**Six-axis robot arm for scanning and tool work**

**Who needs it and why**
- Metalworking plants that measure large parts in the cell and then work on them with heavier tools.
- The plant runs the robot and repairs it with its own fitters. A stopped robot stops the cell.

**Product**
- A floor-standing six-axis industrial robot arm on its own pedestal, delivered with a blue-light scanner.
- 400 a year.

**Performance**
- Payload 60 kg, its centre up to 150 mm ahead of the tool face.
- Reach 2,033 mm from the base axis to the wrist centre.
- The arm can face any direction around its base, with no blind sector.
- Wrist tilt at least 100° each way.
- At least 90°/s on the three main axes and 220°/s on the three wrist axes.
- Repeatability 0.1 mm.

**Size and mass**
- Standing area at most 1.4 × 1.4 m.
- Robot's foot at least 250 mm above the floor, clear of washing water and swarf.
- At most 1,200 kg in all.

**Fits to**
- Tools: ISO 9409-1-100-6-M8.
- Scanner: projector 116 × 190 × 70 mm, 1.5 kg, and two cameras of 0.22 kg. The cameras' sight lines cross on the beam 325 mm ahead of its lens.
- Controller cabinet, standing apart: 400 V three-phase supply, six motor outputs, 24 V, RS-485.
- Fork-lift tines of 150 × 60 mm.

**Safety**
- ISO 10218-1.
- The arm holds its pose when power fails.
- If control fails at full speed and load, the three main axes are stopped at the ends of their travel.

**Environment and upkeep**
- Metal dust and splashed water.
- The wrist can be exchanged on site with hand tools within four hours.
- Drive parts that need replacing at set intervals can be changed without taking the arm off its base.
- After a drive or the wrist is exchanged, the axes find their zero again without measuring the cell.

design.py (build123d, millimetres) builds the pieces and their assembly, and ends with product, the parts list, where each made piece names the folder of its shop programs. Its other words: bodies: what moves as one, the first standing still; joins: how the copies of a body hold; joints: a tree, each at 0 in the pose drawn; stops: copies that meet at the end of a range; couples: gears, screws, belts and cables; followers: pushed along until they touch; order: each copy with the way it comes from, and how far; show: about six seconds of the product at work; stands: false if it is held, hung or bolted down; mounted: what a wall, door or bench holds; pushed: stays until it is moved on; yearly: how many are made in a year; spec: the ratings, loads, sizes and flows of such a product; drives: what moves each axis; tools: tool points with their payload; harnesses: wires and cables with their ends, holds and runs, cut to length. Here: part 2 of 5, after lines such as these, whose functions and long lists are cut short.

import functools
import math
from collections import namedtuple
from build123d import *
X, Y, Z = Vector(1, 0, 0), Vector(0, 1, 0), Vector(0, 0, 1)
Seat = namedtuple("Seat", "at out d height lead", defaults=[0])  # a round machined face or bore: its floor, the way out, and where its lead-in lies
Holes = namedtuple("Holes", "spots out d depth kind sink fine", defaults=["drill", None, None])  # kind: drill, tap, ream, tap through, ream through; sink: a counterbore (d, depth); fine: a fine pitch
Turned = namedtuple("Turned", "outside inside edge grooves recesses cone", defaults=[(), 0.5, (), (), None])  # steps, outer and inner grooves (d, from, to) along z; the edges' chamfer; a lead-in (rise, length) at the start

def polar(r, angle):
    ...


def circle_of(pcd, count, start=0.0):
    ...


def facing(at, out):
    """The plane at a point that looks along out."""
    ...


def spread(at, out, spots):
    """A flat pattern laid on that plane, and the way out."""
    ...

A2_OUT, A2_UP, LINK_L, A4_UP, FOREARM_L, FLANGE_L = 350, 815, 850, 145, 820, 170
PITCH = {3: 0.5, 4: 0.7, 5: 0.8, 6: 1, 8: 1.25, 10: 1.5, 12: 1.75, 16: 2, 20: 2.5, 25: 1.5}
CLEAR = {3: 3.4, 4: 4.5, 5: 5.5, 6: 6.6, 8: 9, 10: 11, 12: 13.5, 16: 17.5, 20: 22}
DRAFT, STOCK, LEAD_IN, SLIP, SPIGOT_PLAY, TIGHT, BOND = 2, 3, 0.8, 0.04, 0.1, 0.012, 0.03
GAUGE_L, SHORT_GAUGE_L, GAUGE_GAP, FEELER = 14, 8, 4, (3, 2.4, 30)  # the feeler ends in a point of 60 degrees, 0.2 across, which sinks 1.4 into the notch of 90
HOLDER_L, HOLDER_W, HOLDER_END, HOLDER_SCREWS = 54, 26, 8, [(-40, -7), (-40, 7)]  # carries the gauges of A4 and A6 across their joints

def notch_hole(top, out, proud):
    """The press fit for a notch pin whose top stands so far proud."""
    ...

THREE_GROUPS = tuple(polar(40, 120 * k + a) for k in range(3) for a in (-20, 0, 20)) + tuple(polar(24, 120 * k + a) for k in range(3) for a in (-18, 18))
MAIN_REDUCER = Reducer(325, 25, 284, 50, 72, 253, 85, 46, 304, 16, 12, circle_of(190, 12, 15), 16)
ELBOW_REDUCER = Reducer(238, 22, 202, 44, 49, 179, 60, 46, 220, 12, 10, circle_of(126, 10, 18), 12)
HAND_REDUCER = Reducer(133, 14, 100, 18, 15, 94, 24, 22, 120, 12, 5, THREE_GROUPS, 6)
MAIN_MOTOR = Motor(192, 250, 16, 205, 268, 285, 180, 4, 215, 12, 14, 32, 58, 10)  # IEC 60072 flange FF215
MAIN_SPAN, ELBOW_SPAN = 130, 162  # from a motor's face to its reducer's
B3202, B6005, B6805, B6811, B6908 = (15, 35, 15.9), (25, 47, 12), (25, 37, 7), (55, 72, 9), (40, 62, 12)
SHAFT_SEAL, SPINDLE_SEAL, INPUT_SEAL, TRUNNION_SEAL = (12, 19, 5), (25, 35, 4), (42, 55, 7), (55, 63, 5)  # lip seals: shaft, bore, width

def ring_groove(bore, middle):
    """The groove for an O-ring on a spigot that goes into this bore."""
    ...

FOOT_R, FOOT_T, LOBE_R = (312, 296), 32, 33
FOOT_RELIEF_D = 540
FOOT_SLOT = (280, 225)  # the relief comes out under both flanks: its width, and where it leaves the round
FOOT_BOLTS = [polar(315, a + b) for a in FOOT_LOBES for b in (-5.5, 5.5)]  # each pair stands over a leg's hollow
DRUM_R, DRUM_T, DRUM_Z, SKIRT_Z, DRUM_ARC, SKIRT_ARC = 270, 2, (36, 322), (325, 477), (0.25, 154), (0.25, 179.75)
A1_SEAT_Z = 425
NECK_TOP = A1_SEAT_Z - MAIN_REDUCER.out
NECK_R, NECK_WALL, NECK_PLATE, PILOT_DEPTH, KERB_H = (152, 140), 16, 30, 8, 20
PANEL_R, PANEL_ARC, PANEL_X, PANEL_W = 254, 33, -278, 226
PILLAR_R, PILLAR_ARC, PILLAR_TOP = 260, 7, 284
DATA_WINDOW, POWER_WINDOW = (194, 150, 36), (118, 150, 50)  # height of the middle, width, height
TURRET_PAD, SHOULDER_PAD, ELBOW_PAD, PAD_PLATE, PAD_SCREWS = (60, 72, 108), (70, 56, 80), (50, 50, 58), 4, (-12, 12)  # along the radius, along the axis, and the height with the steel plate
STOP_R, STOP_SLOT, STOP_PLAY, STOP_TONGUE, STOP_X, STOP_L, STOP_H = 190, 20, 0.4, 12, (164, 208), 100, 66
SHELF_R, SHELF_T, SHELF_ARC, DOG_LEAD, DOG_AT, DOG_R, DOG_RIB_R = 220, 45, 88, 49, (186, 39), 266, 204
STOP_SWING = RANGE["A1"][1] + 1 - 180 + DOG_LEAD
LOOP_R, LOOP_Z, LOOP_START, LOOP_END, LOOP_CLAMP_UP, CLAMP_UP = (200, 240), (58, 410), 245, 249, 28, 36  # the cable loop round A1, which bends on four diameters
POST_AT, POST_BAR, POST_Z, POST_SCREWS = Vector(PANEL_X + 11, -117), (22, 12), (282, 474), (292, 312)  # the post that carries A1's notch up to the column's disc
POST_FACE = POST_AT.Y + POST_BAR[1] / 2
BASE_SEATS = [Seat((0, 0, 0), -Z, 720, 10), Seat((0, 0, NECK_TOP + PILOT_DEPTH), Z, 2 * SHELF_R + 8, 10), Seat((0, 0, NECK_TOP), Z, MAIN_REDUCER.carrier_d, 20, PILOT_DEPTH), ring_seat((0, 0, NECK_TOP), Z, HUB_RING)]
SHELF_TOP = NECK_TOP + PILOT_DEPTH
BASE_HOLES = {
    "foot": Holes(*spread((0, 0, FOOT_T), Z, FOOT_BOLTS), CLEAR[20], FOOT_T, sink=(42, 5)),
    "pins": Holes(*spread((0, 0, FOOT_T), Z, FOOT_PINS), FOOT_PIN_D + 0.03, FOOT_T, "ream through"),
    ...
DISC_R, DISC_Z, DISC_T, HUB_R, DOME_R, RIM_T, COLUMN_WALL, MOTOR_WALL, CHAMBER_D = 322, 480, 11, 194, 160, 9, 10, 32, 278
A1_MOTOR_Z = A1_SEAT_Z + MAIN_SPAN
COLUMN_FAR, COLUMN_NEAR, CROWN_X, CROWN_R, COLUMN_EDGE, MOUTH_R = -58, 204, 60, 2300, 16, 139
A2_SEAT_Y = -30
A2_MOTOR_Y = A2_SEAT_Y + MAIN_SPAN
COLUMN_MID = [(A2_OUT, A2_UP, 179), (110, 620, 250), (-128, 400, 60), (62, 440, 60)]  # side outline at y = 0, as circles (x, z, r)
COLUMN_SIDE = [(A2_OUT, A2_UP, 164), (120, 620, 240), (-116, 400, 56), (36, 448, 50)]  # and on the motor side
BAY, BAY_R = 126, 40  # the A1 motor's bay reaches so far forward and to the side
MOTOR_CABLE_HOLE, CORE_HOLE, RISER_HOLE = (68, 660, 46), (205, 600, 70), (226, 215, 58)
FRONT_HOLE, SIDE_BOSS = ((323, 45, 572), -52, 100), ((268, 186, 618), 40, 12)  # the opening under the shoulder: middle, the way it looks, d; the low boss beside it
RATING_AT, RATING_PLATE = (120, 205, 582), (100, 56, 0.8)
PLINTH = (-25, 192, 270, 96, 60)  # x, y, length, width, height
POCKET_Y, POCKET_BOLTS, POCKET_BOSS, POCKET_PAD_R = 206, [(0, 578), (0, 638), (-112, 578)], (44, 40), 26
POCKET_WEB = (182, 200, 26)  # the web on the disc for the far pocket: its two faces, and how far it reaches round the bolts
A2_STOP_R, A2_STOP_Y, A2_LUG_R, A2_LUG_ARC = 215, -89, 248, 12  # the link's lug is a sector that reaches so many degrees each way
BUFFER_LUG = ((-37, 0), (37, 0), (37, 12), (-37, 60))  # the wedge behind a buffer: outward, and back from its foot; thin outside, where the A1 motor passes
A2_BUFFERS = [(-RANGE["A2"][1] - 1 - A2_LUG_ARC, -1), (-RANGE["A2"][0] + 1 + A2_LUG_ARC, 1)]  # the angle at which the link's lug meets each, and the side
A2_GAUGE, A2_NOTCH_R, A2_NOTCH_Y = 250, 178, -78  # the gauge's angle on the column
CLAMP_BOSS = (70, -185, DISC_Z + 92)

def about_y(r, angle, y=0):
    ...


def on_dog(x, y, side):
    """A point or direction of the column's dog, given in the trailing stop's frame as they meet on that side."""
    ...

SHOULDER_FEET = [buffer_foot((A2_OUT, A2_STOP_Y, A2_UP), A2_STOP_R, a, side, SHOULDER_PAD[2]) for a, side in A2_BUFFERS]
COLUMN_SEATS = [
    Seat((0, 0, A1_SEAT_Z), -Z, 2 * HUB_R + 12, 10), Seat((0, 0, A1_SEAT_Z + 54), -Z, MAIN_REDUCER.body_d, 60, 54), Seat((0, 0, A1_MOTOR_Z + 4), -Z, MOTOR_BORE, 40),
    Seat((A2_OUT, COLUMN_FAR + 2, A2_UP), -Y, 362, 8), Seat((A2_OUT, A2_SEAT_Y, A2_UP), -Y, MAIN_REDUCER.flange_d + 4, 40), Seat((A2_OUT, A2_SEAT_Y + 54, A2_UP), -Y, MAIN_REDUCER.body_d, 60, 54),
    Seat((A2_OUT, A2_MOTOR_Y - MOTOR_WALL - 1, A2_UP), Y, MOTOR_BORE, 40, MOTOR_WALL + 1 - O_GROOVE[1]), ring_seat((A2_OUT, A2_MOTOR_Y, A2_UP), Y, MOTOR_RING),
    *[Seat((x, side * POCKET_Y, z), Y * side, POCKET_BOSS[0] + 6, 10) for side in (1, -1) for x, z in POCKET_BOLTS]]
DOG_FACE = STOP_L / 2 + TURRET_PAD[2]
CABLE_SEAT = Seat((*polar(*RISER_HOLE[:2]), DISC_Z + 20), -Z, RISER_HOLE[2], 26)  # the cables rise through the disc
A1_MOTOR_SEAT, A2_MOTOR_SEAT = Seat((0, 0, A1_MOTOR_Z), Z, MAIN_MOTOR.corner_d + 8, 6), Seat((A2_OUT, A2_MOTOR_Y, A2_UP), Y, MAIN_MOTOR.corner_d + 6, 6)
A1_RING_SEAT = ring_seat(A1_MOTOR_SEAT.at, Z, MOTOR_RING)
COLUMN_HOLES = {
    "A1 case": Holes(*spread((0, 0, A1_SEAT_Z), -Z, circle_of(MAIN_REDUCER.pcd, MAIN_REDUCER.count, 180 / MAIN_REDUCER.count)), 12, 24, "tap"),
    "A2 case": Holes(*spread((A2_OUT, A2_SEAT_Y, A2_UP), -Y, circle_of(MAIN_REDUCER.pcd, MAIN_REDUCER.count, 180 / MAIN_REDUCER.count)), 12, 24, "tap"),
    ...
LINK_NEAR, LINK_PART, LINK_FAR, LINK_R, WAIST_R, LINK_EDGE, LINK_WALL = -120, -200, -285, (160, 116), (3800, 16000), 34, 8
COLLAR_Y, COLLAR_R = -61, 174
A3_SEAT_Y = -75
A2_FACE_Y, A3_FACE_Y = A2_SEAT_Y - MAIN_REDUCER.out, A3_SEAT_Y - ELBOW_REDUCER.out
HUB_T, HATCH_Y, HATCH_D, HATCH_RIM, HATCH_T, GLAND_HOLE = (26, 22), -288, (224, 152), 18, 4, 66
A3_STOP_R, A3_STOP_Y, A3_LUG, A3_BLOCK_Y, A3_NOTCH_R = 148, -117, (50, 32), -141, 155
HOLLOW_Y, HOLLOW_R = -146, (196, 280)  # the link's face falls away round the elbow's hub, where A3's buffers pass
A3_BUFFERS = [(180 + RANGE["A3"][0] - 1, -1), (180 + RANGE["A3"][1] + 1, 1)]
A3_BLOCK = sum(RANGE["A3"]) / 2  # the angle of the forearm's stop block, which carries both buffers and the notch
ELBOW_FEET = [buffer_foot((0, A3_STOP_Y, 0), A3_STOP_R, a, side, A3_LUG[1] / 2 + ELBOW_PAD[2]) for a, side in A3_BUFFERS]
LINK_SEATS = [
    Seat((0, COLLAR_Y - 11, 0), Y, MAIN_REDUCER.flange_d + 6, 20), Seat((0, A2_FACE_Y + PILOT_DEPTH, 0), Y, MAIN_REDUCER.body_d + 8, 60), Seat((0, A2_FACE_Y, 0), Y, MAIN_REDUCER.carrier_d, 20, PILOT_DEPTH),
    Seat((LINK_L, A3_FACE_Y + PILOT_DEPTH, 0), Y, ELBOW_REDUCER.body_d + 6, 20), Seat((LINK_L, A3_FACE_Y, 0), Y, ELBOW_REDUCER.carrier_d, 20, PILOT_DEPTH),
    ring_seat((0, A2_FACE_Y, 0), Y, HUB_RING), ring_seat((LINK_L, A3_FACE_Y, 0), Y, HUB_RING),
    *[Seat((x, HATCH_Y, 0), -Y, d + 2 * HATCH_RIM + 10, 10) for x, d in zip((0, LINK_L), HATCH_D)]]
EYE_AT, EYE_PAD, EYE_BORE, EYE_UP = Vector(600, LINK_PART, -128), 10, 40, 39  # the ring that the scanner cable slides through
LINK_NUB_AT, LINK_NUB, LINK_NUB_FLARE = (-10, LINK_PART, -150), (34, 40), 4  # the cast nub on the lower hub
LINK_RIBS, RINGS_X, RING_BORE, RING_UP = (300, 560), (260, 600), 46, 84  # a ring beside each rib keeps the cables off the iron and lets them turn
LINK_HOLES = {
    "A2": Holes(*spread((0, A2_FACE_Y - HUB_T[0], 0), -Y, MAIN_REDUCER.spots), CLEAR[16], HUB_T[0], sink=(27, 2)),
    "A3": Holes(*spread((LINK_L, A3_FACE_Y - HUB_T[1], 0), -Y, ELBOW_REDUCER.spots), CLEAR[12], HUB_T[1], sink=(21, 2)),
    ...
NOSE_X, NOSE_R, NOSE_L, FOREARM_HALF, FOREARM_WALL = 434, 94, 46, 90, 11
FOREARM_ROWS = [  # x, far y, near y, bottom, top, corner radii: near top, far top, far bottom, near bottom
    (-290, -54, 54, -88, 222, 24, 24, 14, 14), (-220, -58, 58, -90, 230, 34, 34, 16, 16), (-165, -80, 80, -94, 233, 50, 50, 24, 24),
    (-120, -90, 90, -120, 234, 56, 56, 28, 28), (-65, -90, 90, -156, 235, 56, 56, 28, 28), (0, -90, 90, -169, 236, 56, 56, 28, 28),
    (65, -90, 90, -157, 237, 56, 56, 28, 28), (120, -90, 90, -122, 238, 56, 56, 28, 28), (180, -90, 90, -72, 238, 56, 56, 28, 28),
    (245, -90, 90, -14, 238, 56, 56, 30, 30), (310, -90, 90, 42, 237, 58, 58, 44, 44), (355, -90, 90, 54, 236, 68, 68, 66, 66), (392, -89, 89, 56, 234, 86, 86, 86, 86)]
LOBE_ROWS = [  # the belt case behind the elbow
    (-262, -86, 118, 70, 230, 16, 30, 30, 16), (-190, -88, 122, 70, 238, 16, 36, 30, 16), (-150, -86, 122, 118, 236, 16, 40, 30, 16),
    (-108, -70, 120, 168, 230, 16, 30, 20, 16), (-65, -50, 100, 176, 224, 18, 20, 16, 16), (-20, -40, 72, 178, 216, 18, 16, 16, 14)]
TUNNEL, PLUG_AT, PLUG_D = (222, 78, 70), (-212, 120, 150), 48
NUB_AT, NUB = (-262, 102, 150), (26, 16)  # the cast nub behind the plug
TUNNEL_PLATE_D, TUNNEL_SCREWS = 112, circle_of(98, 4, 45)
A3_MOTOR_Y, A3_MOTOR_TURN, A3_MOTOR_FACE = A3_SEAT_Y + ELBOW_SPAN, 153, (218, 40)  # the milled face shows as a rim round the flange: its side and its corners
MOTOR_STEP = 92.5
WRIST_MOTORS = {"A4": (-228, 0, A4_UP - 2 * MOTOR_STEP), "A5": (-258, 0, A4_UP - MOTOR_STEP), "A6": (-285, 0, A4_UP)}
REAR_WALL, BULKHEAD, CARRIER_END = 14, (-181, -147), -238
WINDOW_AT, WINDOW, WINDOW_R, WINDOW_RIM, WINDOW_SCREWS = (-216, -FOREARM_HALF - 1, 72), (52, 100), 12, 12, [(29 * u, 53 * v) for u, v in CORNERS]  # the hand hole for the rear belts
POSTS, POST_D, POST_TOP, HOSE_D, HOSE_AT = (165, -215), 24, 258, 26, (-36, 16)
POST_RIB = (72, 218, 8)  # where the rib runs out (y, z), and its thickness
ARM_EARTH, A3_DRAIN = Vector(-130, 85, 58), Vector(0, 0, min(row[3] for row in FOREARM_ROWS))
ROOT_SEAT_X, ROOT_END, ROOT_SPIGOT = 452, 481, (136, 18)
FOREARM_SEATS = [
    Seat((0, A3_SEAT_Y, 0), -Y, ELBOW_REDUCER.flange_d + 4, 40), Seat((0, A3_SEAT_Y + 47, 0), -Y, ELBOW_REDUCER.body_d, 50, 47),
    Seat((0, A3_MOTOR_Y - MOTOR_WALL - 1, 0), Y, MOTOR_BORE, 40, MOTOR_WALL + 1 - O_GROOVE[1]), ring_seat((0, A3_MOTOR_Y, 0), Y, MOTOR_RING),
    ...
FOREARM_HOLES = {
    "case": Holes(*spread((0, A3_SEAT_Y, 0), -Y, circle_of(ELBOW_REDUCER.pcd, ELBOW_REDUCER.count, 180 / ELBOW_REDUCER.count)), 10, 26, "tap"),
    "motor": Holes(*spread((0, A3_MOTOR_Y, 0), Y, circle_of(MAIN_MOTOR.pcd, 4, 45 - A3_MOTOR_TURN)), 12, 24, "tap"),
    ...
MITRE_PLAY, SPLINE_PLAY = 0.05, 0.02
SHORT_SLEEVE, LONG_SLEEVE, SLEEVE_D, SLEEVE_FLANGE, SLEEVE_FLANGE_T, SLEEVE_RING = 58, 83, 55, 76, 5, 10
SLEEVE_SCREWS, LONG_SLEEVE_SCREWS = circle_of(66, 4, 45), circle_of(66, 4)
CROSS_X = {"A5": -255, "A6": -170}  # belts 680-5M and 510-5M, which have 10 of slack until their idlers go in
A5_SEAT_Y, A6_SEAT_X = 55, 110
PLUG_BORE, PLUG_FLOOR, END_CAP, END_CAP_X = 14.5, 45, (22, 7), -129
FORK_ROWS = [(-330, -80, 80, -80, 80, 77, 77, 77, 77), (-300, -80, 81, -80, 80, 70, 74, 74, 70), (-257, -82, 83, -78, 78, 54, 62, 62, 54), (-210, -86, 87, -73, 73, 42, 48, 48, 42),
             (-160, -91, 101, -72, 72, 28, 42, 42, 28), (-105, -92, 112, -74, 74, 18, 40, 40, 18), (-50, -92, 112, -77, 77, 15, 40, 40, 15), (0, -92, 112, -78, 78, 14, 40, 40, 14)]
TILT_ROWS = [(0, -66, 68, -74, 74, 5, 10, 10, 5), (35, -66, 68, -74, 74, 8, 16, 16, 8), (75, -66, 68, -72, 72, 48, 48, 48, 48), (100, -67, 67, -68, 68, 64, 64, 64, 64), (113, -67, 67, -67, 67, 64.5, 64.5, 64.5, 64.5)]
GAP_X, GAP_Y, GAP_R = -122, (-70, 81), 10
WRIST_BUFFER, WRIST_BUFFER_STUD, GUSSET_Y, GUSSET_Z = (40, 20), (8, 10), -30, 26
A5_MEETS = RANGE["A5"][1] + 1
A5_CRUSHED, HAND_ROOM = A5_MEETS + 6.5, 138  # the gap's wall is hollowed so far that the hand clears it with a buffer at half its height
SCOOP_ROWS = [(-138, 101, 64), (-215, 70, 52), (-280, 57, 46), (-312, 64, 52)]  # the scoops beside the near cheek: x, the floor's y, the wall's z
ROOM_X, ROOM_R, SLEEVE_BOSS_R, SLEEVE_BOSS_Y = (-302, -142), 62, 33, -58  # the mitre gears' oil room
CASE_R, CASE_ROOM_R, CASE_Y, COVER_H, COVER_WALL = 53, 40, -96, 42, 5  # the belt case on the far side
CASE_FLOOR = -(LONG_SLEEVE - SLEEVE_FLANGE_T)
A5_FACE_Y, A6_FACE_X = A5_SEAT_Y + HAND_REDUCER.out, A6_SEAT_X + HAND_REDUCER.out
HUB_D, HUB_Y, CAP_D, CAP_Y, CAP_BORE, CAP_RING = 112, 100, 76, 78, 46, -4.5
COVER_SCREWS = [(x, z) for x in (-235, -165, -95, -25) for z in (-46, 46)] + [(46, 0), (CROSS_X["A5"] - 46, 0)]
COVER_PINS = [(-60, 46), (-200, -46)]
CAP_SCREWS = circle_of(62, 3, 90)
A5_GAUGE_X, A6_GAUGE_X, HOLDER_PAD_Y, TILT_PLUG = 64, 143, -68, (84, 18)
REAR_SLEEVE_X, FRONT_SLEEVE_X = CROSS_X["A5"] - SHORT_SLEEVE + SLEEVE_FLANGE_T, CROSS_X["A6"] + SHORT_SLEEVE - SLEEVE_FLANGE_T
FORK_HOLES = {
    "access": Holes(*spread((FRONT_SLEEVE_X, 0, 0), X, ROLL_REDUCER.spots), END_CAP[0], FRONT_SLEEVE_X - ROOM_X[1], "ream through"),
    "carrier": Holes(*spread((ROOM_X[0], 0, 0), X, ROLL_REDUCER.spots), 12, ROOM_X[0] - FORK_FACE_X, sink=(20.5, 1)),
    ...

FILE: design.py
COVER_HOLES = {"screws": Holes(*spread((0, 0, COVER_H), Z, COVER_SCREWS), CLEAR[4], COVER_H, sink=(8, COVER_H - 15)), "pins": Holes([Vector(x, y, 0) for x, y in COVER_PINS], -Z, 4.03, 6, "ream")}
TILT_FAR, TILT_ROOM_D, TILT_SLEEVE_X = TILT_ROWS[0][1], 58, SHORT_SLEEVE - SLEEVE_FLANGE_T
TRUNNION_SEAL_SEAT = Seat((0, TILT_FAR + 12 + TRUNNION_SEAL[2], 0), -Y, TRUNNION_SEAL[1], 20)
TILT_SEATS = [
    Seat((A6_SEAT_X, 0, 0), X, 146, 10), Seat((A6_SEAT_X - 20, 0, 0), X, HAND_REDUCER.body_d, 30, 20), Seat((TILT_SLEEVE_X, 0, 0), X, SLEEVE_FLANGE + 1, 50), Seat((12, 0, 0), X, SLEEVE_D, 50, TILT_SLEEVE_X - 12),
    Seat((0, A5_SEAT_Y, 0), Y, HAND_REDUCER.flange_d + 1, 20), Seat((0, A5_SEAT_Y - 19, 0), Y, HAND_REDUCER.body_d, 30, 19),
    Seat((0, TILT_FAR + 10, 0), -Y, B6811[1] + BOND, 20, 10), Seat((0, TILT_FAR + 12, 0), -Y, 66, 20), TRUNNION_SEAL_SEAT,
    Seat((A6_GAUGE_X + HOLDER_SCREWS[0][0], HOLDER_PAD_Y, 0), -Y, 40, 6)]
HAND_CIRCLE = circle_of(HAND_REDUCER.pcd, HAND_REDUCER.count, 180 / HAND_REDUCER.count)
TILT_HOLES = {
    "A5 case": Holes(*spread((0, A5_SEAT_Y, 0), Y, HAND_CIRCLE), 5, 12.5, "tap"),  # 4 of wall is left to the sleeve's counterbore
    "A6 case": Holes(*spread((A6_SEAT_X, 0, 0), X, HAND_CIRCLE), 5, 13, "tap"),
    "sleeve": Holes(*spread((TILT_SLEEVE_X, 0, 0), X, SLEEVE_SCREWS), 4, 9, "tap"),
    "holder": Holes(*spread((A6_GAUGE_X, HOLDER_PAD_Y, 0), -Y, HOLDER_SCREWS), 5, 8, "tap"),
    "notch": notch_hole((A5_GAUGE_X, TILT_FAR, 0), -Y, 0),
    "plug": Holes([Vector(TILT_PLUG[0], TILT_ROWS[0][2], TILT_PLUG[1])], Y, 10, 14, "tap", (17, 3)), "oil way": Holes([Vector(TILT_PLUG[0], TILT_ROWS[0][2], TILT_PLUG[1])], Y, 6, 39),
}
TILT_HUB = Turned(((HAND_REDUCER.bore + 4 - SLIP, A5_FACE_Y - HUB_Y - 4, 0), (HUB_D, 0, 12)), (), 1)
TILT_HUB_HOLES = {"screws": Holes(*spread((0, 0, 12), Z, THREE_GROUPS), CLEAR[6], 12, sink=(11, 6.5)), "puller": Holes([Z * 12], Z, 6, 10, "tap")}
GEAR_CAP = Turned(((CAP_BORE - 0.1, -9, 0), (CAP_D, 0, 7)), (), 1, [ring_groove(CAP_BORE, CAP_RING)])
GEAR_CAP_HOLES = {"screws": Holes(*spread((0, 0, 7), Z, CAP_SCREWS), CLEAR[4], 7, sink=(7.6, 4))}
FLANGE_T, FLANGE_D, FLANGE_RECESS, FLANGE_PCD = FLANGE_L - A6_FACE_X, 125, 63, 100  # ISO 9409-1-100-6-M8
TOOL_FLANGE = Turned(((FLANGE_D, -3, FLANGE_T),), ((HAND_REDUCER.carrier_d, -3, 0), (PLUG_BORE, 0, FLANGE_T - 6), (FLANGE_RECESS, FLANGE_T - 6, FLANGE_T)), 1)
FLANGE_SCREWS, FLANGE_PIN = circle_of(FLANGE_PCD, 6, 30), [polar(FLANGE_PCD / 2, 60)]
FLANGE_HOLES = {
    "outer": Holes(*spread((0, 0, FLANGE_T), Z, THREE_GROUPS[:9]), CLEAR[6], FLANGE_T, sink=(11, 16)),
    "inner": Holes(*spread((0, 0, FLANGE_T - 6), Z, THREE_GROUPS[9:]), CLEAR[6], FLANGE_T - 6, sink=(11, 10)),
    "tool": Holes(*spread((0, 0, FLANGE_T), Z, FLANGE_SCREWS), 8, 14, "tap"),
    "pin": Holes(*spread((0, 0, FLANGE_T), Z, FLANGE_PIN), 8, 9, "ream"),
    "notch": notch_hole((HOLDER_PAD_Y + GAUGE_GAP, 0, A6_GAUGE_X - A6_FACE_X), -X, -HOLDER_PAD_Y - GAUGE_GAP - FLANGE_D / 2),
}

ADAPTER_T, BLOCK, BLOCK_AT = 14, (52, 126, 56), (12, 41)
ADAPTER = Turned(((FLANGE_RECESS - SLIP, -5, 0), (130, 0, ADAPTER_T)), (), 1)
BLOCK_SCREWS = [(u, v) for u in (-4, 20) for v in (-12, 18)]
ARM_X, ARM_T, ARM_W, ARM_Z, ARM_Y = BLOCK_AT[0] + BLOCK[0] / 2, 15, 90, (48, 312), 84
ARM_SCREWS = [(v, ARM_Z[0] + 12) for v in (-10, 10)]
BAR_L, BAR_W, BAR_T, BAR_X, BAR_Z, BAR_SLOTS = 410, 62, 12, -20, 222, ((172, 30, 12), (104, 24, 14))
PROJECTOR_SCREWS, CAMERA_AT, CAMERA_DOWN, CAMERA_TOE = [(-40, 0), (40, 0)], 136, -12, 18
PROJECTOR, PROJECTOR_Z, PROJECTOR_FOOT, CAMERA = (116, 190, 70), 196, (80, 30), (44, 56, 44)
CAMERA_UP = (PROJECTOR[2] - CAMERA[2]) / 2  # a spacer under each camera brings its sight line onto the middle of the beam
CAMERA_SPACER = Turned(((36, 0, CAMERA_UP),), ((CLEAR[6], 0, CAMERA_UP),))
KNOB_AT = [(0, 172), (0, 274)]
BAR_ON_TOOL = Location(facing((BAR_X, ARM_Y, BAR_Z), X))
KNOB_SPOTS, BAR_SPOTS = [Vector(ARM_X, ARM_Y + u, v) for u, v in KNOB_AT], [(BAR_ON_TOOL * Pos(u, v)).position for u, v in PROJECTOR_SCREWS]
ARM_HOLES = {"block": Holes(*spread((0, 0, ARM_T), Z, ARM_SCREWS), CLEAR[8], ARM_T, sink=(14.5, 8.5)), "knobs": Holes(*spread((0, 0, ARM_T), Z, KNOB_AT), CLEAR[8], ARM_T)}
BAR_HOLES = {"screws": Holes(*spread((0, 0, BAR_T), Z, PROJECTOR_SCREWS), CLEAR[6], BAR_T), "cameras": Holes(*spread((0, 0, BAR_T), Z, [(CAMERA_AT, CAMERA_DOWN), (-CAMERA_AT, CAMERA_DOWN)]), CLEAR[6], BAR_T)}
ADAPTER_HOLES = {
    "flange": Holes(*spread((0, 0, ADAPTER_T), Z, FLANGE_SCREWS), CLEAR[8], ADAPTER_T, sink=(14.5, 8.5)),
    "pin": Holes(*spread((0, 0, ADAPTER_T), Z, FLANGE_PIN), 8.1, ADAPTER_T),
    "block": Holes(*spread((0, 0, ADAPTER_T), Z, BLOCK_SCREWS), 6, ADAPTER_T + 5, "tap through"),
}
BLOCK_HOLES = {
    "adapter": Holes(*spread((0, 0, ADAPTER_T + BLOCK[2]), Z, BLOCK_SCREWS), CLEAR[6], BLOCK[2], sink=(11, 11)),
    "arm": Holes(*spread((ARM_X, ARM_Y, 0), X, ARM_SCREWS), 8, 16, "tap"),
}


# ======== Features that many pieces share
UP = (Align.CENTER, Align.CENTER, Align.MIN)
DOWN = (Align.CENTER, Align.CENTER, Align.MAX)


def boss(at, out, d, height, taper=0, mode=Mode.ADD):
    """A cylinder, or a cone with draft, that stands on a point."""
    with Locations(facing(at, out)):
        if taper:
            Cone(d / 2, d / 2 - height * math.tan(math.radians(taper)), height, align=UP, mode=mode)
        else:
            Cylinder(d / 2, height, align=UP, mode=mode)


def spun(points, at=(0, 0, 0), out=Z, arc=360, about=180, mode=Mode.ADD):
    """Revolves a section of points (r, z) or (r, z, corner radius); a part of a turn lies about that angle."""
    with BuildSketch() as section:
        Polygon(*[p[:2] for p in points], align=None)
        for r, z, radius in (p for p in points if len(p) == 3):
            fillet(section.vertices().sort_by_distance((r, z, 0))[0], radius)
    face = (Plane.XZ * section.sketch.face()).rotate(Axis.Z, about - arc / 2)
    add(facing(at, out) * Solid.revolve(face, arc, Axis.Z), mode=mode)


def seats(table):
    for s in table:
        r = s.d / 2
        wall = [(r, s.lead - LEAD_IN), (r + LEAD_IN, s.lead), (r + LEAD_IN, s.lead + 0.5), (r, s.lead + 0.5)] if s.lead else []
        spun([(0, 0), (r, 0), *wall, (r, s.height), (0, s.height)], s.at, s.out, mode=Mode.SUBTRACT)


def pitch_of(h):
    return h.fine or PITCH[h.d]


def drilled(h):
    """The drill's size, and how deep its full diameter goes."""
    if h.kind.startswith("ream"):
        return round(h.d - (0.2 if h.d < 13 else 0.5), 1), h.depth + (0.5 if h.kind == "ream" else 1)
    if h.kind == "drill":
        return h.d, h.depth
    return round(h.d - pitch_of(h) + 0.01, 1), h.depth + (2 * pitch_of(h) if h.kind == "tap" else 0)


def holes(table):
    tools = []
    for h in table.values():
        core, deep = drilled(h)
        mouth = [(h.sink[0] / 2, 1), (h.sink[0] / 2, -h.sink[1]), (h.d / 2, -h.sink[1])] if h.sink else [(h.d / 2, 1)]
        end = [(h.d / 2, -h.depth), (core / 2, -h.depth), (core / 2, -deep), (0, -deep - 0.3 * core)] if h.kind in ("tap", "ream") else [(h.d / 2, -h.depth - 1), (0, -h.depth - 1)]
        tool = Solid.revolve(Face(Wire.make_polygon([(r, 0, z) for r, z in [(0, 1), *mouth, *end]])), 360, Axis.Z)
        tools += [facing(spot, h.out) * tool for spot in h.spots]
    add(tools, mode=Mode.SUBTRACT)


def stepped(steps, edge, way):
    """The line (r, z) of a row of diameters with its edges chamfered; way is 1 outside and -1 inside."""
    line = []
    for k, (d, start, end) in enumerate(steps):
        for z, other, into in ((start, k - 1, 1), (end, k + 1, -1)):
            drop = way * (d - steps[other][0]) / 2 if 0 <= other < len(steps) else math.inf
            line += [(d / 2 - way * edge, z), (d / 2, z + into * edge)][::into] if drop > 2 * edge else [(d / 2, z)]
    return line


def turned_line(piece):
    """The outer line (r, z) of a turned piece."""
    line, (d, start, _) = stepped(piece.outside, piece.edge, 1), piece.outside[0]
    return [(d / 2 - piece.cone[0], start), (d / 2, start + piece.cone[1]), *line[2:]] if piece.cone else line


def turn(piece):
    inside = stepped(piece.inside, piece.edge, -1) or [(0, piece.outside[0][1]), (0, piece.outside[-1][2])]
    spun(turned_line(piece) + inside[::-1])
    for d, start, end in piece.grooves:
        ring(d, d + 6, start, end, Mode.SUBTRACT)
    for recess in piece.recesses:
        ring(0, *recess, Mode.SUBTRACT)


def wrapped(circles, inset=0.0):
    """The face inside a string laid anticlockwise round circles (x, y, r); one with a negative radius presses on it from outside."""
    rounds = [(Vector(x, y), r - inset) for x, y, r in circles]
    ways = [math.degrees(math.atan2((b - a).Y, (b - a).X) - math.acos((p - q) / (b - a).length)) for (a, p), (b, q) in zip(rounds, rounds[1:] + rounds[:1])]
    edges = []
    for k, (centre, r) in enumerate(rounds):
        after, r_after = rounds[(k + 1) % len(rounds)]
        arc = [centre + Vector(*polar(r, ways[k - 1] + (ways[k] - ways[k - 1]) % math.copysign(360, r) * f)) for f in (0, 0.5, 1)]
        edges += [Edge.make_three_point_arc(*arc), Edge.make_line(arc[2], after + Vector(*polar(r_after, ways[k])))]
    return Face(Wire(edges))


def side_plane(y):
    """Sketches on it are in x and z."""
    return Plane.XZ.offset(-y)


def section(x, far, near, bottom, top, *radii):
    """A rounded outline across x, with draft from the parting at y = 0."""
    a, b, c, d = radii
    lean, skew = math.tan(math.radians(DRAFT)), 1 / math.cos(math.radians(DRAFT))
    corners = [(near - a, top, a, 0, 90 - DRAFT), (far + b, top, b, 90 + DRAFT, 180), (far + c, bottom, c, 180, 270 - DRAFT), (near - d, bottom, d, 270 + DRAFT, 360)]
    arcs = [[Vector(x, y, z - math.copysign(abs(y) * lean + r * skew, 179 - start)) + Vector(0, *polar(r, t)) for t in (start, (start + end) / 2, end)] for y, z, r, start, end in corners]
    edges = []
    for k, ridge in enumerate(([Vector(x, 0, top)], [], [Vector(x, 0, bottom)], [])):
        line = [arcs[k][2], *ridge, arcs[(k + 1) % 4][0]]
        edges += [Edge.make_three_point_arc(*arcs[k]), *map(Edge.make_line, line, line[1:])]
    return Wire(edges)


def even(rows, step=20):
    """Rows at even steps, on curves that pass through the given ones and never overshoot them."""
    spans = [b[0] - a[0] for a, b in zip(rows, rows[1:])]
    rates = [[(v - u) / h for u, v in zip(a, b)] for a, b, h in zip(rows, rows[1:], spans)]
    slopes = [rates[0], *([2 * p * q / (p + q) if p * q > 0 else 0 for p, q in zip(a, b)] for a, b in zip(rates, rates[1:])), rates[-1]]
    count = max(round(sum(spans) / step), 8)
    for i in range(count + 1):
        s, k = i * sum(spans) / count, 0
        while k < len(spans) - 1 and s > spans[k]:
            s, k = s - spans[k], k + 1
        t, h = s / spans[k], spans[k]
        yield [(1 + 2 * t) * (1 - t) ** 2 * a + t * (1 - t) ** 2 * h * p + t * t * (3 - 2 * t) * b + t * t * (t - 1) * h * q for a, b, p, q in zip(rows[k], rows[k + 1], slopes[k], slopes[k + 1])]


def body(rows, wall=0):
    """A smooth solid through rows; with a wall, the room inside it."""
    inner = [(x, far + wall, near - wall, bottom + 1.2 * wall, top - wall, *(max(r - wall, 4) for r in radii)) for x, far, near, bottom, top, *radii in rows]
    return Solid.make_loft([section(*row) for row in even(inner)])


def barrel(row, way):
    """The half round that closes a body at x = 0."""
    half = Face(section(*row)).split(Plane.XY, Keep.TOP)
    return Solid.revolve(half, 180, Axis((0, 0, 0), (0, way, 0)))


def lug(h, size, y_from, y_to):
    """The cast block that carries a buffer or a gauge."""
    at = h.spots[0] - h.out * size[1] / 2
    with BuildSketch(side_plane(y_from)) as outline:
        with Locations((at.X, at.Z)):
            RectangleRounded(size[1], size[0], 4, rotation=math.degrees(math.atan2(h.out.Z, h.out.X)))
    extrude(outline.sketch, y_from - y_to)


def flank_angle(module, teeth, r, play=0.0):
    """Half the angle that an involute tooth of 20 degrees spans at radius r."""
    involute = lambda a: math.tan(a) - a
    pitch_r, pressure = module * teeth / 2, math.radians(20)
    return math.degrees((math.pi * module / 2 - play) / (2 * pitch_r) + involute(pressure) - involute(math.acos(min(1, pitch_r * math.cos(pressure) / r))))


def spline_bore(s):
    """The outline of the broach for a spline."""
    radii = (s.d / 2 - 2 * s.module + 0.03, s.d / 2 - 1.35 * s.module, s.d / 2 - 0.7 * s.module, s.d / 2 + 0.1)
    flank = [(r, flank_angle(s.module, s.teeth, r, -SPLINE_PLAY)) for r in radii]
    return [polar(r, 360 * k / s.teeth + way * a) for k in range(s.teeth) for way in (-1, 1) for r, a in flank[::-way]]


def broach_spline(s, start, end):
    extrude(Face(Wire.make_polygon([(x, y, start) for x, y in spline_bore(s)])), end - start, Z, mode=Mode.SUBTRACT)


def hob_spline(s, start, end):
    radii = (s.d / 2 - 2.25 * s.module, (s.d / 2 - s.module) * math.cos(math.radians(20)), s.d / 2 - s.module, s.d / 2 + 0.05)  # root, base, pitch and tip
    left, right = ([Vector(*polar(r, 180 / s.teeth + way * (180 / s.teeth - flank_angle(s.module, s.teeth, r))), start) for r in radii] for way in (-1, 1))
    mouth, floor = (left[3], right[3] * 2 - right[2], right[3]), (right[1], right[0], left[0], left[1])
    gap = Face(Wire([Edge.make_three_point_arc(*left[1:]), *map(Edge.make_line, mouth, mouth[1:]), Edge.make_three_point_arc(*right[:0:-1]), *map(Edge.make_line, floor, floor[1:])]))
    with PolarLocations(0, s.teeth):
        add(Solid.extrude(gap, Z * (end - start)), mode=Mode.SUBTRACT)


def relief_d(s):
    return round(s.d - 4.5 * s.module - 0.2, 1)


def keyway(width, reach, start, end):
    with Locations((0, 0, start)):
        Box(reach, width, end - start, align=(Align.MIN, Align.CENTER, Align.MIN), mode=Mode.SUBTRACT)


# ======== Castings: cast_<piece>() is the piece as poured, with its machining stock
@functools.cache
def cast_base_frame():
    top = SHELF_TOP + STOCK
    with BuildPart() as frame:
        lobes = [(x, y, LOBE_R) for x, y in FOOT_BOLTS]
        extrude(Pos(0, 0, -STOCK) * wrapped([c for k in range(0, 8, 2) for c in ((0, 0, FOOT_R[k // 2 % 2]), *lobes[k:k + 2])]), FOOT_T + STOCK, taper=DRAFT)
        fillet(frame.edges().group_by(Axis.Z)[-1], 6)
        spun([(0, 0), (NECK_R[0] + 30, 0), (NECK_R[0] + 30, FOOT_T), (NECK_R[0], FOOT_T, 20), (NECK_R[1], top), (0, top)])
        spun([(DRUM_R - 12, FOOT_T), (DRUM_R, FOOT_T), (DRUM_R, FOOT_T + KERB_H), (DRUM_R - 10, FOOT_T + KERB_H, 3)])  # kerb for the drum
        for about, half, r, z in ((180, PANEL_ARC, PANEL_R, DRUM_Z[1]), (0, PILLAR_ARC, PILLAR_R, PILLAR_TOP)):  # the connector panel, and the pillar on which the drum's halves meet
            spun([(r, FOOT_T), (DRUM_R, FOOT_T), (DRUM_R, z), (r, z, 4)], arc=2 * half, about=about)
        with BuildSketch(Plane.XY.offset(FOOT_T)):
            Rectangle(STOCK - PANEL_X, PANEL_W, align=(Align.MAX, Align.CENTER))
            Circle(DRUM_R - 4, mode=Mode.SUBTRACT)
        extrude(amount=DRUM_Z[1] - FOOT_T)
        spun([(NECK_R[1] - 8, SHELF_TOP - SHELF_T - 24), (NECK_R[1] + 20, SHELF_TOP - SHELF_T), (SHELF_R, SHELF_TOP - SHELF_T, 4), (SHELF_R, top), (NECK_R[1] - 8, top)], arc=2 * SHELF_ARC, about=0)  # the stop's track
        with BuildSketch(Plane.YZ.offset(PANEL_X - 10)):
            for z, width, height in (DATA_WINDOW, POWER_WINDOW):
                with Locations((0, z)):
                    RectangleRounded(width, height, 12)
        extrude(amount=70, mode=Mode.SUBTRACT)
        spun([(0, -STOCK), (NECK_R[0] - NECK_WALL, -STOCK), (NECK_R[1] - NECK_WALL, NECK_TOP - NECK_PLATE, 12), (0, NECK_TOP - NECK_PLATE)], mode=Mode.SUBTRACT)
        boss((0, 0, -STOCK), Z, FOOT_RELIEF_D, 2 * STOCK, 30, Mode.SUBTRACT)
        boss((0, 0, top), -Z, MAIN_REDUCER.carrier_d - 2 * STOCK, PILOT_DEPTH, 5, Mode.SUBTRACT)
    return frame.part


def stop_arc(half, width):
    """A slot along the trailing stop's track."""
    with BuildSketch() as slot:
        SlotArc(Edge.make_three_point_arc(*[polar(STOP_R, a) for a in (-half, 0, half)]), width)
    return slot.sketch


def make_base_frame():
    with BuildPart() as frame:
        add(cast_base_frame())
        seats(BASE_SEATS)
        with Locations((PANEL_X, 0, FOOT_T + KERB_H)):
            Box(10, PANEL_W + 10, DRUM_Z[1], align=(Align.MAX, Align.CENTER, Align.MIN), mode=Mode.SUBTRACT)
        extrude(Pos(0, 0, SHELF_TOP) * stop_arc(STOP_SWING + STOP_TONGUE, STOP_SLOT), SHELF_T + 1, -Z, mode=Mode.SUBTRACT)
        with BuildSketch(Plane.XY.offset(POST_Z[0])) as rebate:  # for the notch post
            with Locations((POST_AT.X + POST_BAR[0] / 2 + 10, POST_FACE)):
                SlotOverall(60, 20, align=Align.MAX)
        extrude(rebate.sketch, DRUM_Z[1], mode=Mode.SUBTRACT)
        with GridLocations(0, 2 * FOOT_SLOT[1] + 100, 1, 2):
            Box(FOOT_SLOT[0], 100, 2 * STOCK, mode=Mode.SUBTRACT)
        holes(BASE_HOLES)
    return frame.part


@functools.cache
def column_body(wall=0):
    """The shoulder and its back: lofted between side outlines, crowned on the motor side."""
    with BuildPart() as shape:
        outlines = ((COLUMN_FAR + wall, COLUMN_MID, 3), (0, COLUMN_MID, 0), (COLUMN_NEAR + 2, COLUMN_SIDE, 0))
        loft([side_plane(y) * wrapped(circles, inset + wall) for y, circles, inset in outlines], ruled=True)
        with Locations((CROWN_X, COLUMN_NEAR - CROWN_R, 0)):
            Cylinder(CROWN_R - wall, 2 * A2_UP, align=UP, mode=Mode.INTERSECT)
        fillet(shape.faces().sort_by(Axis.Y)[-1].edges(), COLUMN_EDGE - wall)
        fillet(shape.faces().sort_by(Axis.Y)[0].edges(), 5)
        split(bisect_by=Plane.XY.offset(DISC_Z + 4 + 2 * wall))
    return shape.part


def motor_bay(grow=0):
    with BuildPart() as bay:
        with BuildSketch(Plane.XY.offset(DISC_Z)):
            with Locations((BAY + grow, BAY + grow)):
                RectangleRounded(2 * DISC_R, 2 * DISC_R, BAY_R + grow, align=Align.MAX)
        extrude(amount=A2_UP)
    return bay.part


@functools.cache
def column_room():
    """The cored room behind the shoulder barrel, with a cross wall in front of the motor bay."""
    with BuildPart() as room:
        add(column_body(COLUMN_WALL))
        boss((A2_OUT, COLUMN_FAR, A2_UP), Y, CHAMBER_D + 70, 300, 3, Mode.SUBTRACT)
        for angle in (131, 293):  # blends where the barrel meets the walls
            x, z = polar(172, angle)
            boss((A2_OUT + x, COLUMN_FAR, A2_UP + z), Y, 64, 300, mode=Mode.SUBTRACT)
        add(motor_bay(COLUMN_WALL).split(side_plane(BAY - BAY_R), Keep.TOP), mode=Mode.SUBTRACT)
        for x, z in POCKET_BOLTS[1:]:  # pads inside the wall, through which the plinth feeds the near pocket's bosses
            pad = wrapped([(x, z, POCKET_PAD_R), (x, DISC_Z + PLINTH[4] / 2, POCKET_PAD_R)])
            extrude(side_plane(POCKET_Y + STOCK) * pad, POCKET_BOSS[1], -Y, taper=DRAFT, mode=Mode.SUBTRACT)
    return room.part

@functools.cache
def cast_column(cored=True):
    with BuildPart() as column:
        add(column_body())
        if cored:
            add(column_room(), mode=Mode.SUBTRACT)
            add(motor_bay(), mode=Mode.SUBTRACT)
            boss((CORE_HOLE[0], COLUMN_FAR - 1, CORE_HOLE[1]), Y, CORE_HOLE[2], COLUMN_WALL + 2, mode=Mode.SUBTRACT)
            boss(Vector(FRONT_HOLE[0]) + about_y(10, FRONT_HOLE[1]), about_y(-1, FRONT_HOLE[1]), FRONT_HOLE[2], 34, mode=Mode.SUBTRACT)
            boss((MOTOR_CABLE_HOLE[0], BAY + 40, MOTOR_CABLE_HOLE[1]), Y, MOTOR_CABLE_HOLE[2], 50, mode=Mode.SUBTRACT)
        low, high = A1_SEAT_Z - STOCK, A1_MOTOR_Z + STOCK
        spun([(0, low), (HUB_R, low), (HUB_R, DISC_Z, 3), (DRUM_R - RIM_T, DISC_Z, 3), (DRUM_R - RIM_T, A1_SEAT_Z), (DRUM_R, A1_SEAT_Z), (DRUM_R, DISC_Z), (DISC_R, DISC_Z, 3), (DISC_R, DISC_Z + DISC_T, 5),
              (DOME_R + 4, DISC_Z + DISC_T + 6, 14), (DOME_R, A1_MOTOR_Z - 2, 20), (A1_MOTOR_SEAT.d / 2, A1_MOTOR_Z - 2), (A1_MOTOR_SEAT.d / 2 - 3, high), (0, high)])  # disc, rim and A1 hub
        with BuildPart() as plinth:
            with BuildSketch(Plane.XY.offset(DISC_Z + 6)):
                with Locations(PLINTH[:2]):
                    SlotOverall(*PLINTH[2:4])
            extrude(amount=PLINTH[4], taper=6)
            fillet(plinth.edges().group_by(Axis.Z)[-1], 34)
            with BuildSketch(Plane.XY.offset(DISC_Z + 8)):  # it flares into the disc
                with Locations(PLINTH[:2]):
                    SlotOverall(PLINTH[2] + 28, PLINTH[3] + 28)
            extrude(amount=20, taper=42)
        with BuildSketch(facing(RATING_AT, Y).offset(-6)):  # the flat pad under the rating plate
            RectangleRounded(RATING_PLATE[0] + 10, RATING_PLATE[1] + 10, 8)
        extrude(amount=6, taper=30)
        boss(SIDE_BOSS[0], Y, *SIDE_BOSS[1:], 30)
        for side in (1, -1):
            for x, z in POCKET_BOLTS:
                boss((x, side * (POCKET_Y + STOCK - POCKET_BOSS[1]), z), Y * side, POCKET_BOSS[0] + 3, POCKET_BOSS[1], DRAFT)
        inner, outer, reach = POCKET_WEB
        (_, _), top, back = POCKET_BOLTS
        extrude(side_plane(-outer) * wrapped([(top[0] + reach + 6, DISC_Z + 7, 4), (*top, reach), (*back, reach), (back[0] - reach - 2, DISC_Z + 7, 4)]), outer - inner, Y)
        with BuildPart() as dog:  # A1's dog hangs from the hub, with a face for each buffer and a rib between them
            with BuildSketch(Plane.XY.offset(SHELF_TOP + 2)) as wedge:
                inside, outside = ([on_dog(DOG_AT[0] + u, DOG_FACE, side) for side in (1, -1)] for u in (-32, 31))
                rib = [(-DOG_RIB_R, corner.Y) for corner in inside]
                Polygon(rib[1], inside[1], outside[1], (-DOG_R, 0), outside[0], inside[0], rib[0], align=None)
                fillet(wedge.vertices(), 3)
            extrude(amount=DISC_Z - SHELF_TOP)
            with Locations((4 - HUB_R, 0, A1_SEAT_Z + 2)):
                Box(DRUM_R - HUB_R - 2, 72, DISC_Z - A1_SEAT_Z, align=(Align.MAX, Align.CENTER, Align.MIN))
        for k, ((angle, side), (at, out)) in enumerate(zip(A2_BUFFERS, SHOULDER_FEET)):
            corners = [at + about_y(u, angle) - out * v for u, v in BUFFER_LUG[::side]]
            with BuildSketch(side_plane(COLUMN_FAR + 22)) as wedge:
                Polygon(*[(p.X, p.Z) for p in corners], align=None)
                fillet(wedge.vertices(), 4)
            extrude(wedge.sketch, COLUMN_FAR + 22 - A2_STOP_Y + SHOULDER_PAD[1] / 2, -Y)
            root = sum(corners, Vector()) / len(corners)
            foot = root + (Vector(A2_OUT, A2_STOP_Y, A2_UP) - root) / 3
            with BuildPart() as ear:  # ties the lug to the barrel
                extrude(side_plane(COLUMN_FAR + 3) * wrapped([(root.X, root.Z, 22), (foot.X, foot.Z, 50 - 20 * k)]), 48, Y)
                fillet(ear.faces().sort_by(Axis.Y)[-1].edges(), 12)
        lug(COLUMN_HOLES["A2 gauge"], (28, GAUGE_L), COLUMN_FAR + 4, A2_NOTCH_Y - 12)
        boss(COLUMN_HOLES["loop"].spots[0], Z, 48, DISC_Z - LOOP_Z[1] - LOOP_CLAMP_UP + 6)
        boss(CLAMP_BOSS, -Z, 26, CLAMP_BOSS[2] - DISC_Z - 4, -3)
        boss(COLUMN_HOLES["gauge"].spots[0], -Z, 20, 6, -10)
        for at, out, lip in (((0, 0, A1_SEAT_Z), Z, STOCK), ((A2_OUT, A2_SEAT_Y, A2_UP), Y, 40)):  # the reducers' oil chambers
            if cored:
                wall, hole = MAIN_SPAN - MOTOR_WALL, MAIN_MOTOR.pilot_d / 2 - STOCK
                spun([(0, -lip), (CHAMBER_D / 2, -lip), (CHAMBER_D / 2, wall, 12), (hole, wall), (hole, MAIN_SPAN + 10), (0, MAIN_SPAN + 10)], at, out, mode=Mode.SUBTRACT)
        boss((A2_OUT, A2_SEAT_Y - STOCK, A2_UP), -Y, MAIN_REDUCER.flange_d - 4, 30, -DRAFT, Mode.SUBTRACT)
        spun([(0, 0), (MOUTH_R, 0, 8), (MOUTH_R + 5, 120), (0, 120)], (A2_OUT, A2_MOTOR_Y + STOCK, A2_UP), Y, mode=Mode.SUBTRACT)  # the A2 motor's mouth
    return column.part


def make_rotating_column():
    with BuildPart() as column:
        add(cast_column())
        seats([*COLUMN_SEATS, A1_MOTOR_SEAT, A1_RING_SEAT, A2_MOTOR_SEAT, CABLE_SEAT])
        holes(COLUMN_HOLES)
    return column.part


@functools.cache
def link_body(wall=0):
    """Two hubs and a slight waist, drafted from the parting, with round edges."""
    flanks, elbow = [], Vector(LINK_L, 0)
    for side, r in zip((1, -1), WAIST_R):
        low, high = LINK_R[0] + r, LINK_R[1] + r
        x = (low ** 2 - high ** 2 + LINK_L ** 2) / (2 * LINK_L)
        centre = Vector(x, side * math.sqrt(low ** 2 - x ** 2))
        flanks.append([centre + (toward - centre).normalized() * (r + wall) for toward in (Vector(), elbow / 2, elbow)])
    back, front = flanks
    with BuildPart() as shape:
        with BuildSketch(side_plane(LINK_PART)) as outline:
            with BuildLine():
                ThreePointArc(*back)
                ThreePointArc(back[2], (LINK_L + LINK_R[1] - wall, 0), front[2])
                ThreePointArc(*front[::-1])
                ThreePointArc(front[0], (wall - LINK_R[0], 0), back[0])
            make_face()
        face = outline.sketch.face()
        for way, depth in ((Y, LINK_NEAR - LINK_PART), (-Y, LINK_PART - LINK_FAR)):
            extrude(face if face.normal_at().dot(way) > 0 else -face, depth - wall, taper=DRAFT)
        ends = shape.faces().sort_by(Axis.Y)
        fillet(ends[0].edges() + ends[-1].edges(), LINK_EDGE - wall)
    return shape.part


def elbow_hollow(wall=0):
    spun([(0, HOLLOW_Y), (HOLLOW_R[0], HOLLOW_Y, 30), (HOLLOW_R[1], LINK_NEAR + 1), (0, LINK_NEAR + 1)], (LINK_L, -wall, 0), Y, mode=Mode.SUBTRACT)


@functools.cache
def link_room():
    with BuildPart() as room:
        add(link_body(LINK_WALL))
        elbow_hollow(LINK_WALL)
        boss((LINK_L - A3_STOP_R + 4, HOLLOW_Y, 0), -Y, 108, 20, 45, Mode.SUBTRACT)  # the wall is thicker under A3's lug
        for x, face, thick, d, r in zip((0, LINK_L), (A2_FACE_Y, A3_FACE_Y), HUB_T, HATCH_D, LINK_R):
            boss((x, face - thick, 0), Y, 2 * r, 60, -20, Mode.SUBTRACT)  # hub
            boss((x, HATCH_Y + 20, 0), -Y, d + 2 * HATCH_RIM, 30, -20, Mode.SUBTRACT)  # the hatch's rim
            boss((x, HATCH_Y + 24, 0), -Y, d, 30)
        for x in LINK_RIBS:  # ring ribs, open for the cables
            with BuildSketch(Plane.YZ.offset(x)):
                with Locations((LINK_PART, 0)):
                    Rectangle(200, 400)
                    RectangleRounded(100, 170, 40, mode=Mode.SUBTRACT)
            extrude(amount=LINK_WALL - 1, mode=Mode.SUBTRACT)
        r, deep = LINK_NUB[0] / 2 - LINK_WALL, LINK_NUB[1] - LINK_WALL
        spun([(0, 0), (r + LINK_NUB_FLARE, 0), (r, deep, 6), (0, deep)], LINK_NUB_AT, -Z)  # the nub is cored out from inside
    return room.part


@functools.cache
def cast_link_arm(cored=True):
    with BuildPart() as link:
        add(link_body())
        elbow_hollow()
        with BuildPart() as stop:  # A2's stop lug follows the collar, and is blended into the face
            with BuildSketch(facing((0, LINK_NEAR - 4, 0), Y)) as sector:
                Circle(A2_LUG_R + 1)
                Polygon((-5, 0), *[polar(300, side * (A2_LUG_ARC + 0.2)) for side in (-1, 1)], align=None, mode=Mode.INTERSECT)
                Circle(COLLAR_R - 24, mode=Mode.SUBTRACT)
                fillet(sector.vertices(), 11)
            extrude(amount=COLLAR_Y - LINK_NEAR + 2, taper=DRAFT)
            fillet(stop.faces().sort_by(Axis.Y)[-1].edges(), 8)
        fillet(link.faces().filter_by(Plane.XZ).sort_by_distance((LINK_L / 2, LINK_NEAR, 0))[0].inner_wires()[0].edges(), 5)
        spun([(0, 0), (COLLAR_R, 0, 4), (COLLAR_R, 24, 30), (LINK_R[0] - 4, 66, 40), (LINK_R[0] - 8, 100), (0, 100)], (0, COLLAR_Y, 0), -Y)  # collar toward the column
        boss((LINK_L, LINK_NEAR - 30, 0), Y, ELBOW_REDUCER.body_d + 20, 36, DRAFT)
        boss(EYE_AT, Z, 28, EYE_PAD)
        gauge = LINK_HOLES["gauge"].spots[0]
        extrude(side_plane(gauge.Y) * wrapped([(gauge.X, gauge.Z, 13), ((gauge.X + LINK_L) / 2, gauge.Z / 2, 26)]), GAUGE_L, Y)  # the ear for A3's gauge
        for r, top in ((A3_STOP_R, A3_STOP_Y + ELBOW_PAD[1] / 2 - 1), (A3_STOP_R - 20, LINK_NEAR)):  # A3's stop lug, and its web to the hub
            with BuildPart() as stop:
                with BuildSketch(facing((LINK_L - r, HOLLOW_Y - 4, 0), Y)):
                    RectangleRounded(A3_LUG[0] + 2, A3_LUG[1] + 2, 5)
                extrude(amount=top - HOLLOW_Y + 4, taper=DRAFT)
                fillet(stop.faces().sort_by(Axis.Y)[-1].edges(), 2)
        spun([(0, 0), (LINK_NUB[0] / 2 + LINK_NUB_FLARE, 0), (LINK_NUB[0] / 2, LINK_NUB[1], 10), (0, LINK_NUB[1])], LINK_NUB_AT, -Z)
        spun([(0, -1), (MAIN_REDUCER.flange_d / 2, -1), (MAIN_REDUCER.flange_d / 2 - 1, 8), (MAIN_REDUCER.body_d / 2 + 1, 8), (MAIN_REDUCER.body_d / 2 - 1, 43),
              (MAIN_REDUCER.carrier_d / 2 - 3, 43), (MAIN_REDUCER.carrier_d / 2 - 4, 51), (0, 51)], (0, COLLAR_Y, 0), -Y, mode=Mode.SUBTRACT)
        boss((LINK_L, A3_FACE_Y + STOCK, 0), Y, ELBOW_REDUCER.carrier_d - 12, 22, -40, Mode.SUBTRACT)
        if cored:
            add(link_room(), mode=Mode.SUBTRACT)
        for x, d in zip((0, LINK_L), HATCH_D):
            inner = d / 2 if cored else 0
            spun([(inner, -STOCK), (d / 2 + HATCH_RIM, -STOCK), (d / 2 + HATCH_RIM + 1, 16), (inner, 16)], (x, HATCH_Y, 0), Y)
    return link.part


def make_link_arm():
    with BuildPart() as link:
        add(cast_link_arm())
        seats(LINK_SEATS)
        holes(LINK_HOLES)
    return link.part


def motor_steps(ahead, lift=0):
    """All that lies behind the three stepped faces for the wrist motors."""
    (x4, _, z4), (x5, _, z5), (x6, _, _) = WRIST_MOTORS.values()
    low, high = z4 + MOTOR_STEP / 2 + lift, z5 + MOTOR_STEP / 2 + lift
    with BuildPart() as steps:
        with BuildSketch(Plane.XZ):
            Polygon((x4 + ahead, -200), (x4 + ahead, low), (x5 + ahead, low), (x5 + ahead, high), (x6 + ahead, high), (x6 + ahead, 300), (-400, 300), (-400, -200), align=None)
        extrude(amount=200, both=True)
    return steps.part


def window_outline():
    with BuildSketch() as outline:
        RectangleRounded(WINDOW[0] + 2 * WINDOW_RIM, WINDOW[1] + 2 * WINDOW_RIM, 9)
    return outline.sketch


@functools.cache
def forearm_room():
    with BuildPart() as room:
        add(body(FOREARM_ROWS, FOREARM_WALL))
        with BuildSketch(side_plane(0)):  # the belt case's side room
            add(wrapped([(-232, 100, 16), (-194, 100, 16), (-146, 204, 16), (-232, 204, 16)]))
        extrude(amount=FOREARM_WALL - PLUG_AT[1])
        add(motor_steps(REAR_WALL, 5), mode=Mode.SUBTRACT)
        with Locations((WRIST_MOTORS["A6"][0], 0, A4_UP + 22)):
            Box(60, 130, 130, mode=Mode.SUBTRACT)  # the bearing carrier's wall
        with Locations((sum(BULKHEAD) / 2, 0, A4_UP + 30)):
            Box(BULKHEAD[1] - BULKHEAD[0], 240, 150, mode=Mode.SUBTRACT)  # bulkhead for the A4 pulley
        boss((BULKHEAD[1] + 2, 0, A4_UP), -X, B6908[1] - 12, BULKHEAD[1] - BULKHEAD[0] + 4)
        with BuildSketch(facing(WINDOW_AT, -Y).offset(STOCK + 1)) as window:
            RectangleRounded(*WINDOW, WINDOW_R)
        extrude(window.sketch, -70)
        spun([(0, -100), (127, -100), (127, -36), (106, -14, 10), (106, 30, 10), (124, 48), (124, 100), (0, 100)], (0, 0, 0), Y, mode=Mode.SUBTRACT)  # the A3 barrel
        boss(A3_DRAIN, Z, 24, 70, mode=Mode.SUBTRACT)
        boss(about_y(A3_NOTCH_R, A3_BLOCK, -FOREARM_HALF), Y, 140, 20, 45, Mode.SUBTRACT)  # the wall is thicker under the stop block
        boss((TUNNEL[0], -100, TUNNEL[1]), Y, TUNNEL[2] + 14, 200, mode=Mode.SUBTRACT)
        boss((NOSE_X + STOCK, 0, A4_UP), -X, ROOT_SPIGOT[0] - 12, NOSE_L + 10)
        for axis, at in WRIST_MOTORS.items():
            boss(Vector(at) - X * STOCK, X, 66 if axis == "A6" else 72, 36)
    return room.part


@functools.cache
def cast_forearm(cored=True):
    with BuildPart() as arm:
        add(body(FOREARM_ROWS))
        add(body(LOBE_ROWS))
        spun([(0, -STOCK), (NOSE_R, -STOCK), (NOSE_R, NOSE_L - 2), (NOSE_R - 10, NOSE_L + 4), (0, NOSE_L + 3)], (NOSE_X, 0, A4_UP), -X)
        add(motor_steps(-STOCK, -STOCK), mode=Mode.SUBTRACT)
        for spot in FOREARM_HOLES["posts"].spots:
            boss(spot, -Z, POST_D, 32, -8)
        with BuildSketch(Plane.YZ.offset(POSTS[0])):  # the front post's rib
            Polygon((0, POST_TOP - 1), (0, POST_RIB[1] - 8), POST_RIB[:2], align=None)
        extrude(amount=POST_RIB[2] / 2, both=True, taper=30)
        spun([(0, -4), (NUB[0] / 2, -4), (NUB[0] / 2, NUB[1], 9), (0, NUB[1])], NUB_AT, -X)
        extrude(facing(WINDOW_AT, -Y).offset(STOCK) * window_outline(), -48)
        with BuildSketch(side_plane(A3_BLOCK_Y)) as block:  # the stop block, clear of the tunnel's plate
            faces = [[at + about_y(u * (ELBOW_PAD[0] / 2 + 2), angle) for u in (-side, side)] for (at, _), (angle, side) in zip(ELBOW_FEET, A3_BUFFERS)]
            Polygon(*[(p.X, p.Z) for face in faces for p in face], align=None)
            with Locations(TUNNEL[:2]):
                Circle(TUNNEL_PLATE_D / 2 + 2, mode=Mode.SUBTRACT)
            fillet(block.vertices(), 2)
        extrude(block.sketch, A3_BLOCK_Y + FOREARM_HALF - 8)
        if cored:
            add(forearm_room(), mode=Mode.SUBTRACT)
            wall, r = A3_MOTOR_Y - MOTOR_WALL, TUNNEL[2] / 2
            spun([(0, -100), (117, -100), (117, A3_SEAT_Y - STOCK), (98, A3_SEAT_Y - STOCK), (94, wall, 5), (87, wall), (87, 100), (0, 100)], (0, 0, 0), Y, mode=Mode.SUBTRACT)  # A3 oil chamber
            spun([(0, -92), (r + 6, -92), (r, -84, 8), (r, 82, 10), (r + 9, 92), (0, 92)], (TUNNEL[0], 0, TUNNEL[1]), Y, mode=Mode.SUBTRACT)  # cable tunnel
    return arm.part


def make_forearm():
    with BuildPart() as arm:
        add(cast_forearm())
        add(motor_steps(0), mode=Mode.SUBTRACT)
        with Locations(facing(WINDOW_AT, -Y)):
            Box(WINDOW[0] + 3 * WINDOW_RIM, WINDOW[1] + 3 * WINDOW_RIM, 2 * STOCK, align=UP, mode=Mode.SUBTRACT)
        with BuildSketch(facing((0, A3_MOTOR_Y, 0), Y)):
            RectangleRounded(A3_MOTOR_FACE[0], *A3_MOTOR_FACE, rotation=-A3_MOTOR_TURN)
        extrude(amount=10, mode=Mode.SUBTRACT)
        seats(FOREARM_SEATS)
        holes(FOREARM_HOLES)
    return arm.part


def case_outline(r):
    return wrapped([(0, 0, r), (CROSS_X["A5"], 0, r)])


@functools.cache
def fork_room():
    """The mitre gears' oil room and the gap between the cheeks."""
    with BuildPart() as room:
        spun([(0, 0), (ROOM_R, 0, 5), (ROOM_R, ROOM_X[1] - ROOM_X[0], 5), (0, ROOM_X[1] - ROOM_X[0])], (ROOM_X[0], 0, 0), X)
        extrude(side_plane(SLEEVE_BOSS_Y) * wrapped([(ROOM_X[1], 0, SLEEVE_BOSS_R), (ROOM_X[0], 0, SLEEVE_BOSS_R)]), 40, -Y, mode=Mode.SUBTRACT)
        boss((ROOM_X[0], 0, 0), X, SLEEVE_FLANGE - 2, 16, mode=Mode.SUBTRACT)
        with BuildSketch():
            with Locations((GAP_X, GAP_Y[0])):
                RectangleRounded(240, GAP_Y[1] - GAP_Y[0], GAP_R, align=Align.MIN)
        extrude(amount=100, both=True)
        for side in (1, -1):
            boss(about_y(A6_SEAT_X - 6, side * A5_CRUSHED), about_y(1, side * A5_CRUSHED), HAND_ROOM, FLANGE_L - A6_SEAT_X)
            [foot], slope = FORK_HOLES[f"buffer {side}"].spots, math.tan(math.radians(A5_MEETS))
            with BuildSketch(side_plane(GUSSET_Y)) as gusset:
                back, toe, top = ROOM_X[1] + 2, foot.X + (GUSSET_Z - abs(foot.Z)) / slope, abs(foot.Z) + WRIST_BUFFER[0] / 2
                Polygon(*[(x, side * z) for x, z in ((back, GUSSET_Z), (toe, GUSSET_Z), (toe + (top - GUSSET_Z) / slope, top), (back, top))[::side]], align=None)
            extrude(gusset.sketch, GUSSET_Y - GAP_Y[0], -Y, mode=Mode.SUBTRACT)
        boss((GAP_X, 0, 0), X, SLEEVE_FLANGE + 10, 30)
        boss((GAP_X, 0, 0), X, SLEEVE_FLANGE + 2, FRONT_SLEEVE_X - GAP_X + 2, mode=Mode.SUBTRACT)
        boss((0, GAP_Y[1], 0), -Y, HAND_REDUCER.carrier_d + 2, GAP_Y[1] - A5_FACE_Y + 2, mode=Mode.SUBTRACT)
        boss((FORK_ROWS[0][0], 0, 0), X, SLEEVE_D - 6, 230)
        boss((CROSS_X["A5"], 0, 0), Y, CAP_BORE - 6, 90)
    return room.part


def scoop(side):
    """A shallow trough along the fork's corner, with a drafted wall and a round foot."""
    sections = []
    for x, y, z in SCOOP_ROWS:
        with BuildSketch(Plane.YZ.offset(x)) as trough:
            Polygon(*[(y + u, side * (z + v)) for u, v in ((0, 0), (60, -4), (60, 50), (0, 50))[::side]], align=None)
            fillet(trough.vertices().sort_by_distance((y, side * z, 0))[0], 9)
        sections.append(trough.sketch.face().outer_wire())
    return Solid.make_loft(sections)


@functools.cache
def cast_wrist_fork(cored=True):
    with BuildPart() as fork:
        add(body(FORK_ROWS))
        add(barrel(FORK_ROWS[-1], 1))
        for side in (1, -1):
            add(scoop(side), mode=Mode.SUBTRACT)
        extrude(side_plane(-40) * case_outline(CASE_R + 2), -40 - CASE_Y + 2, taper=DRAFT)
        boss((A5_GAUGE_X, GAP_Y[0] + 10, 0), -Y, 21, 21, DRAFT)  # for A5's gauge
        loft([side_plane(CASE_FLOOR - 2) * case_outline(CASE_ROOM_R - 3), side_plane(CASE_Y - 3) * case_outline(CASE_ROOM_R - 2)], mode=Mode.SUBTRACT)
        if cored:
            add(fork_room(), mode=Mode.SUBTRACT)
    return fork.part
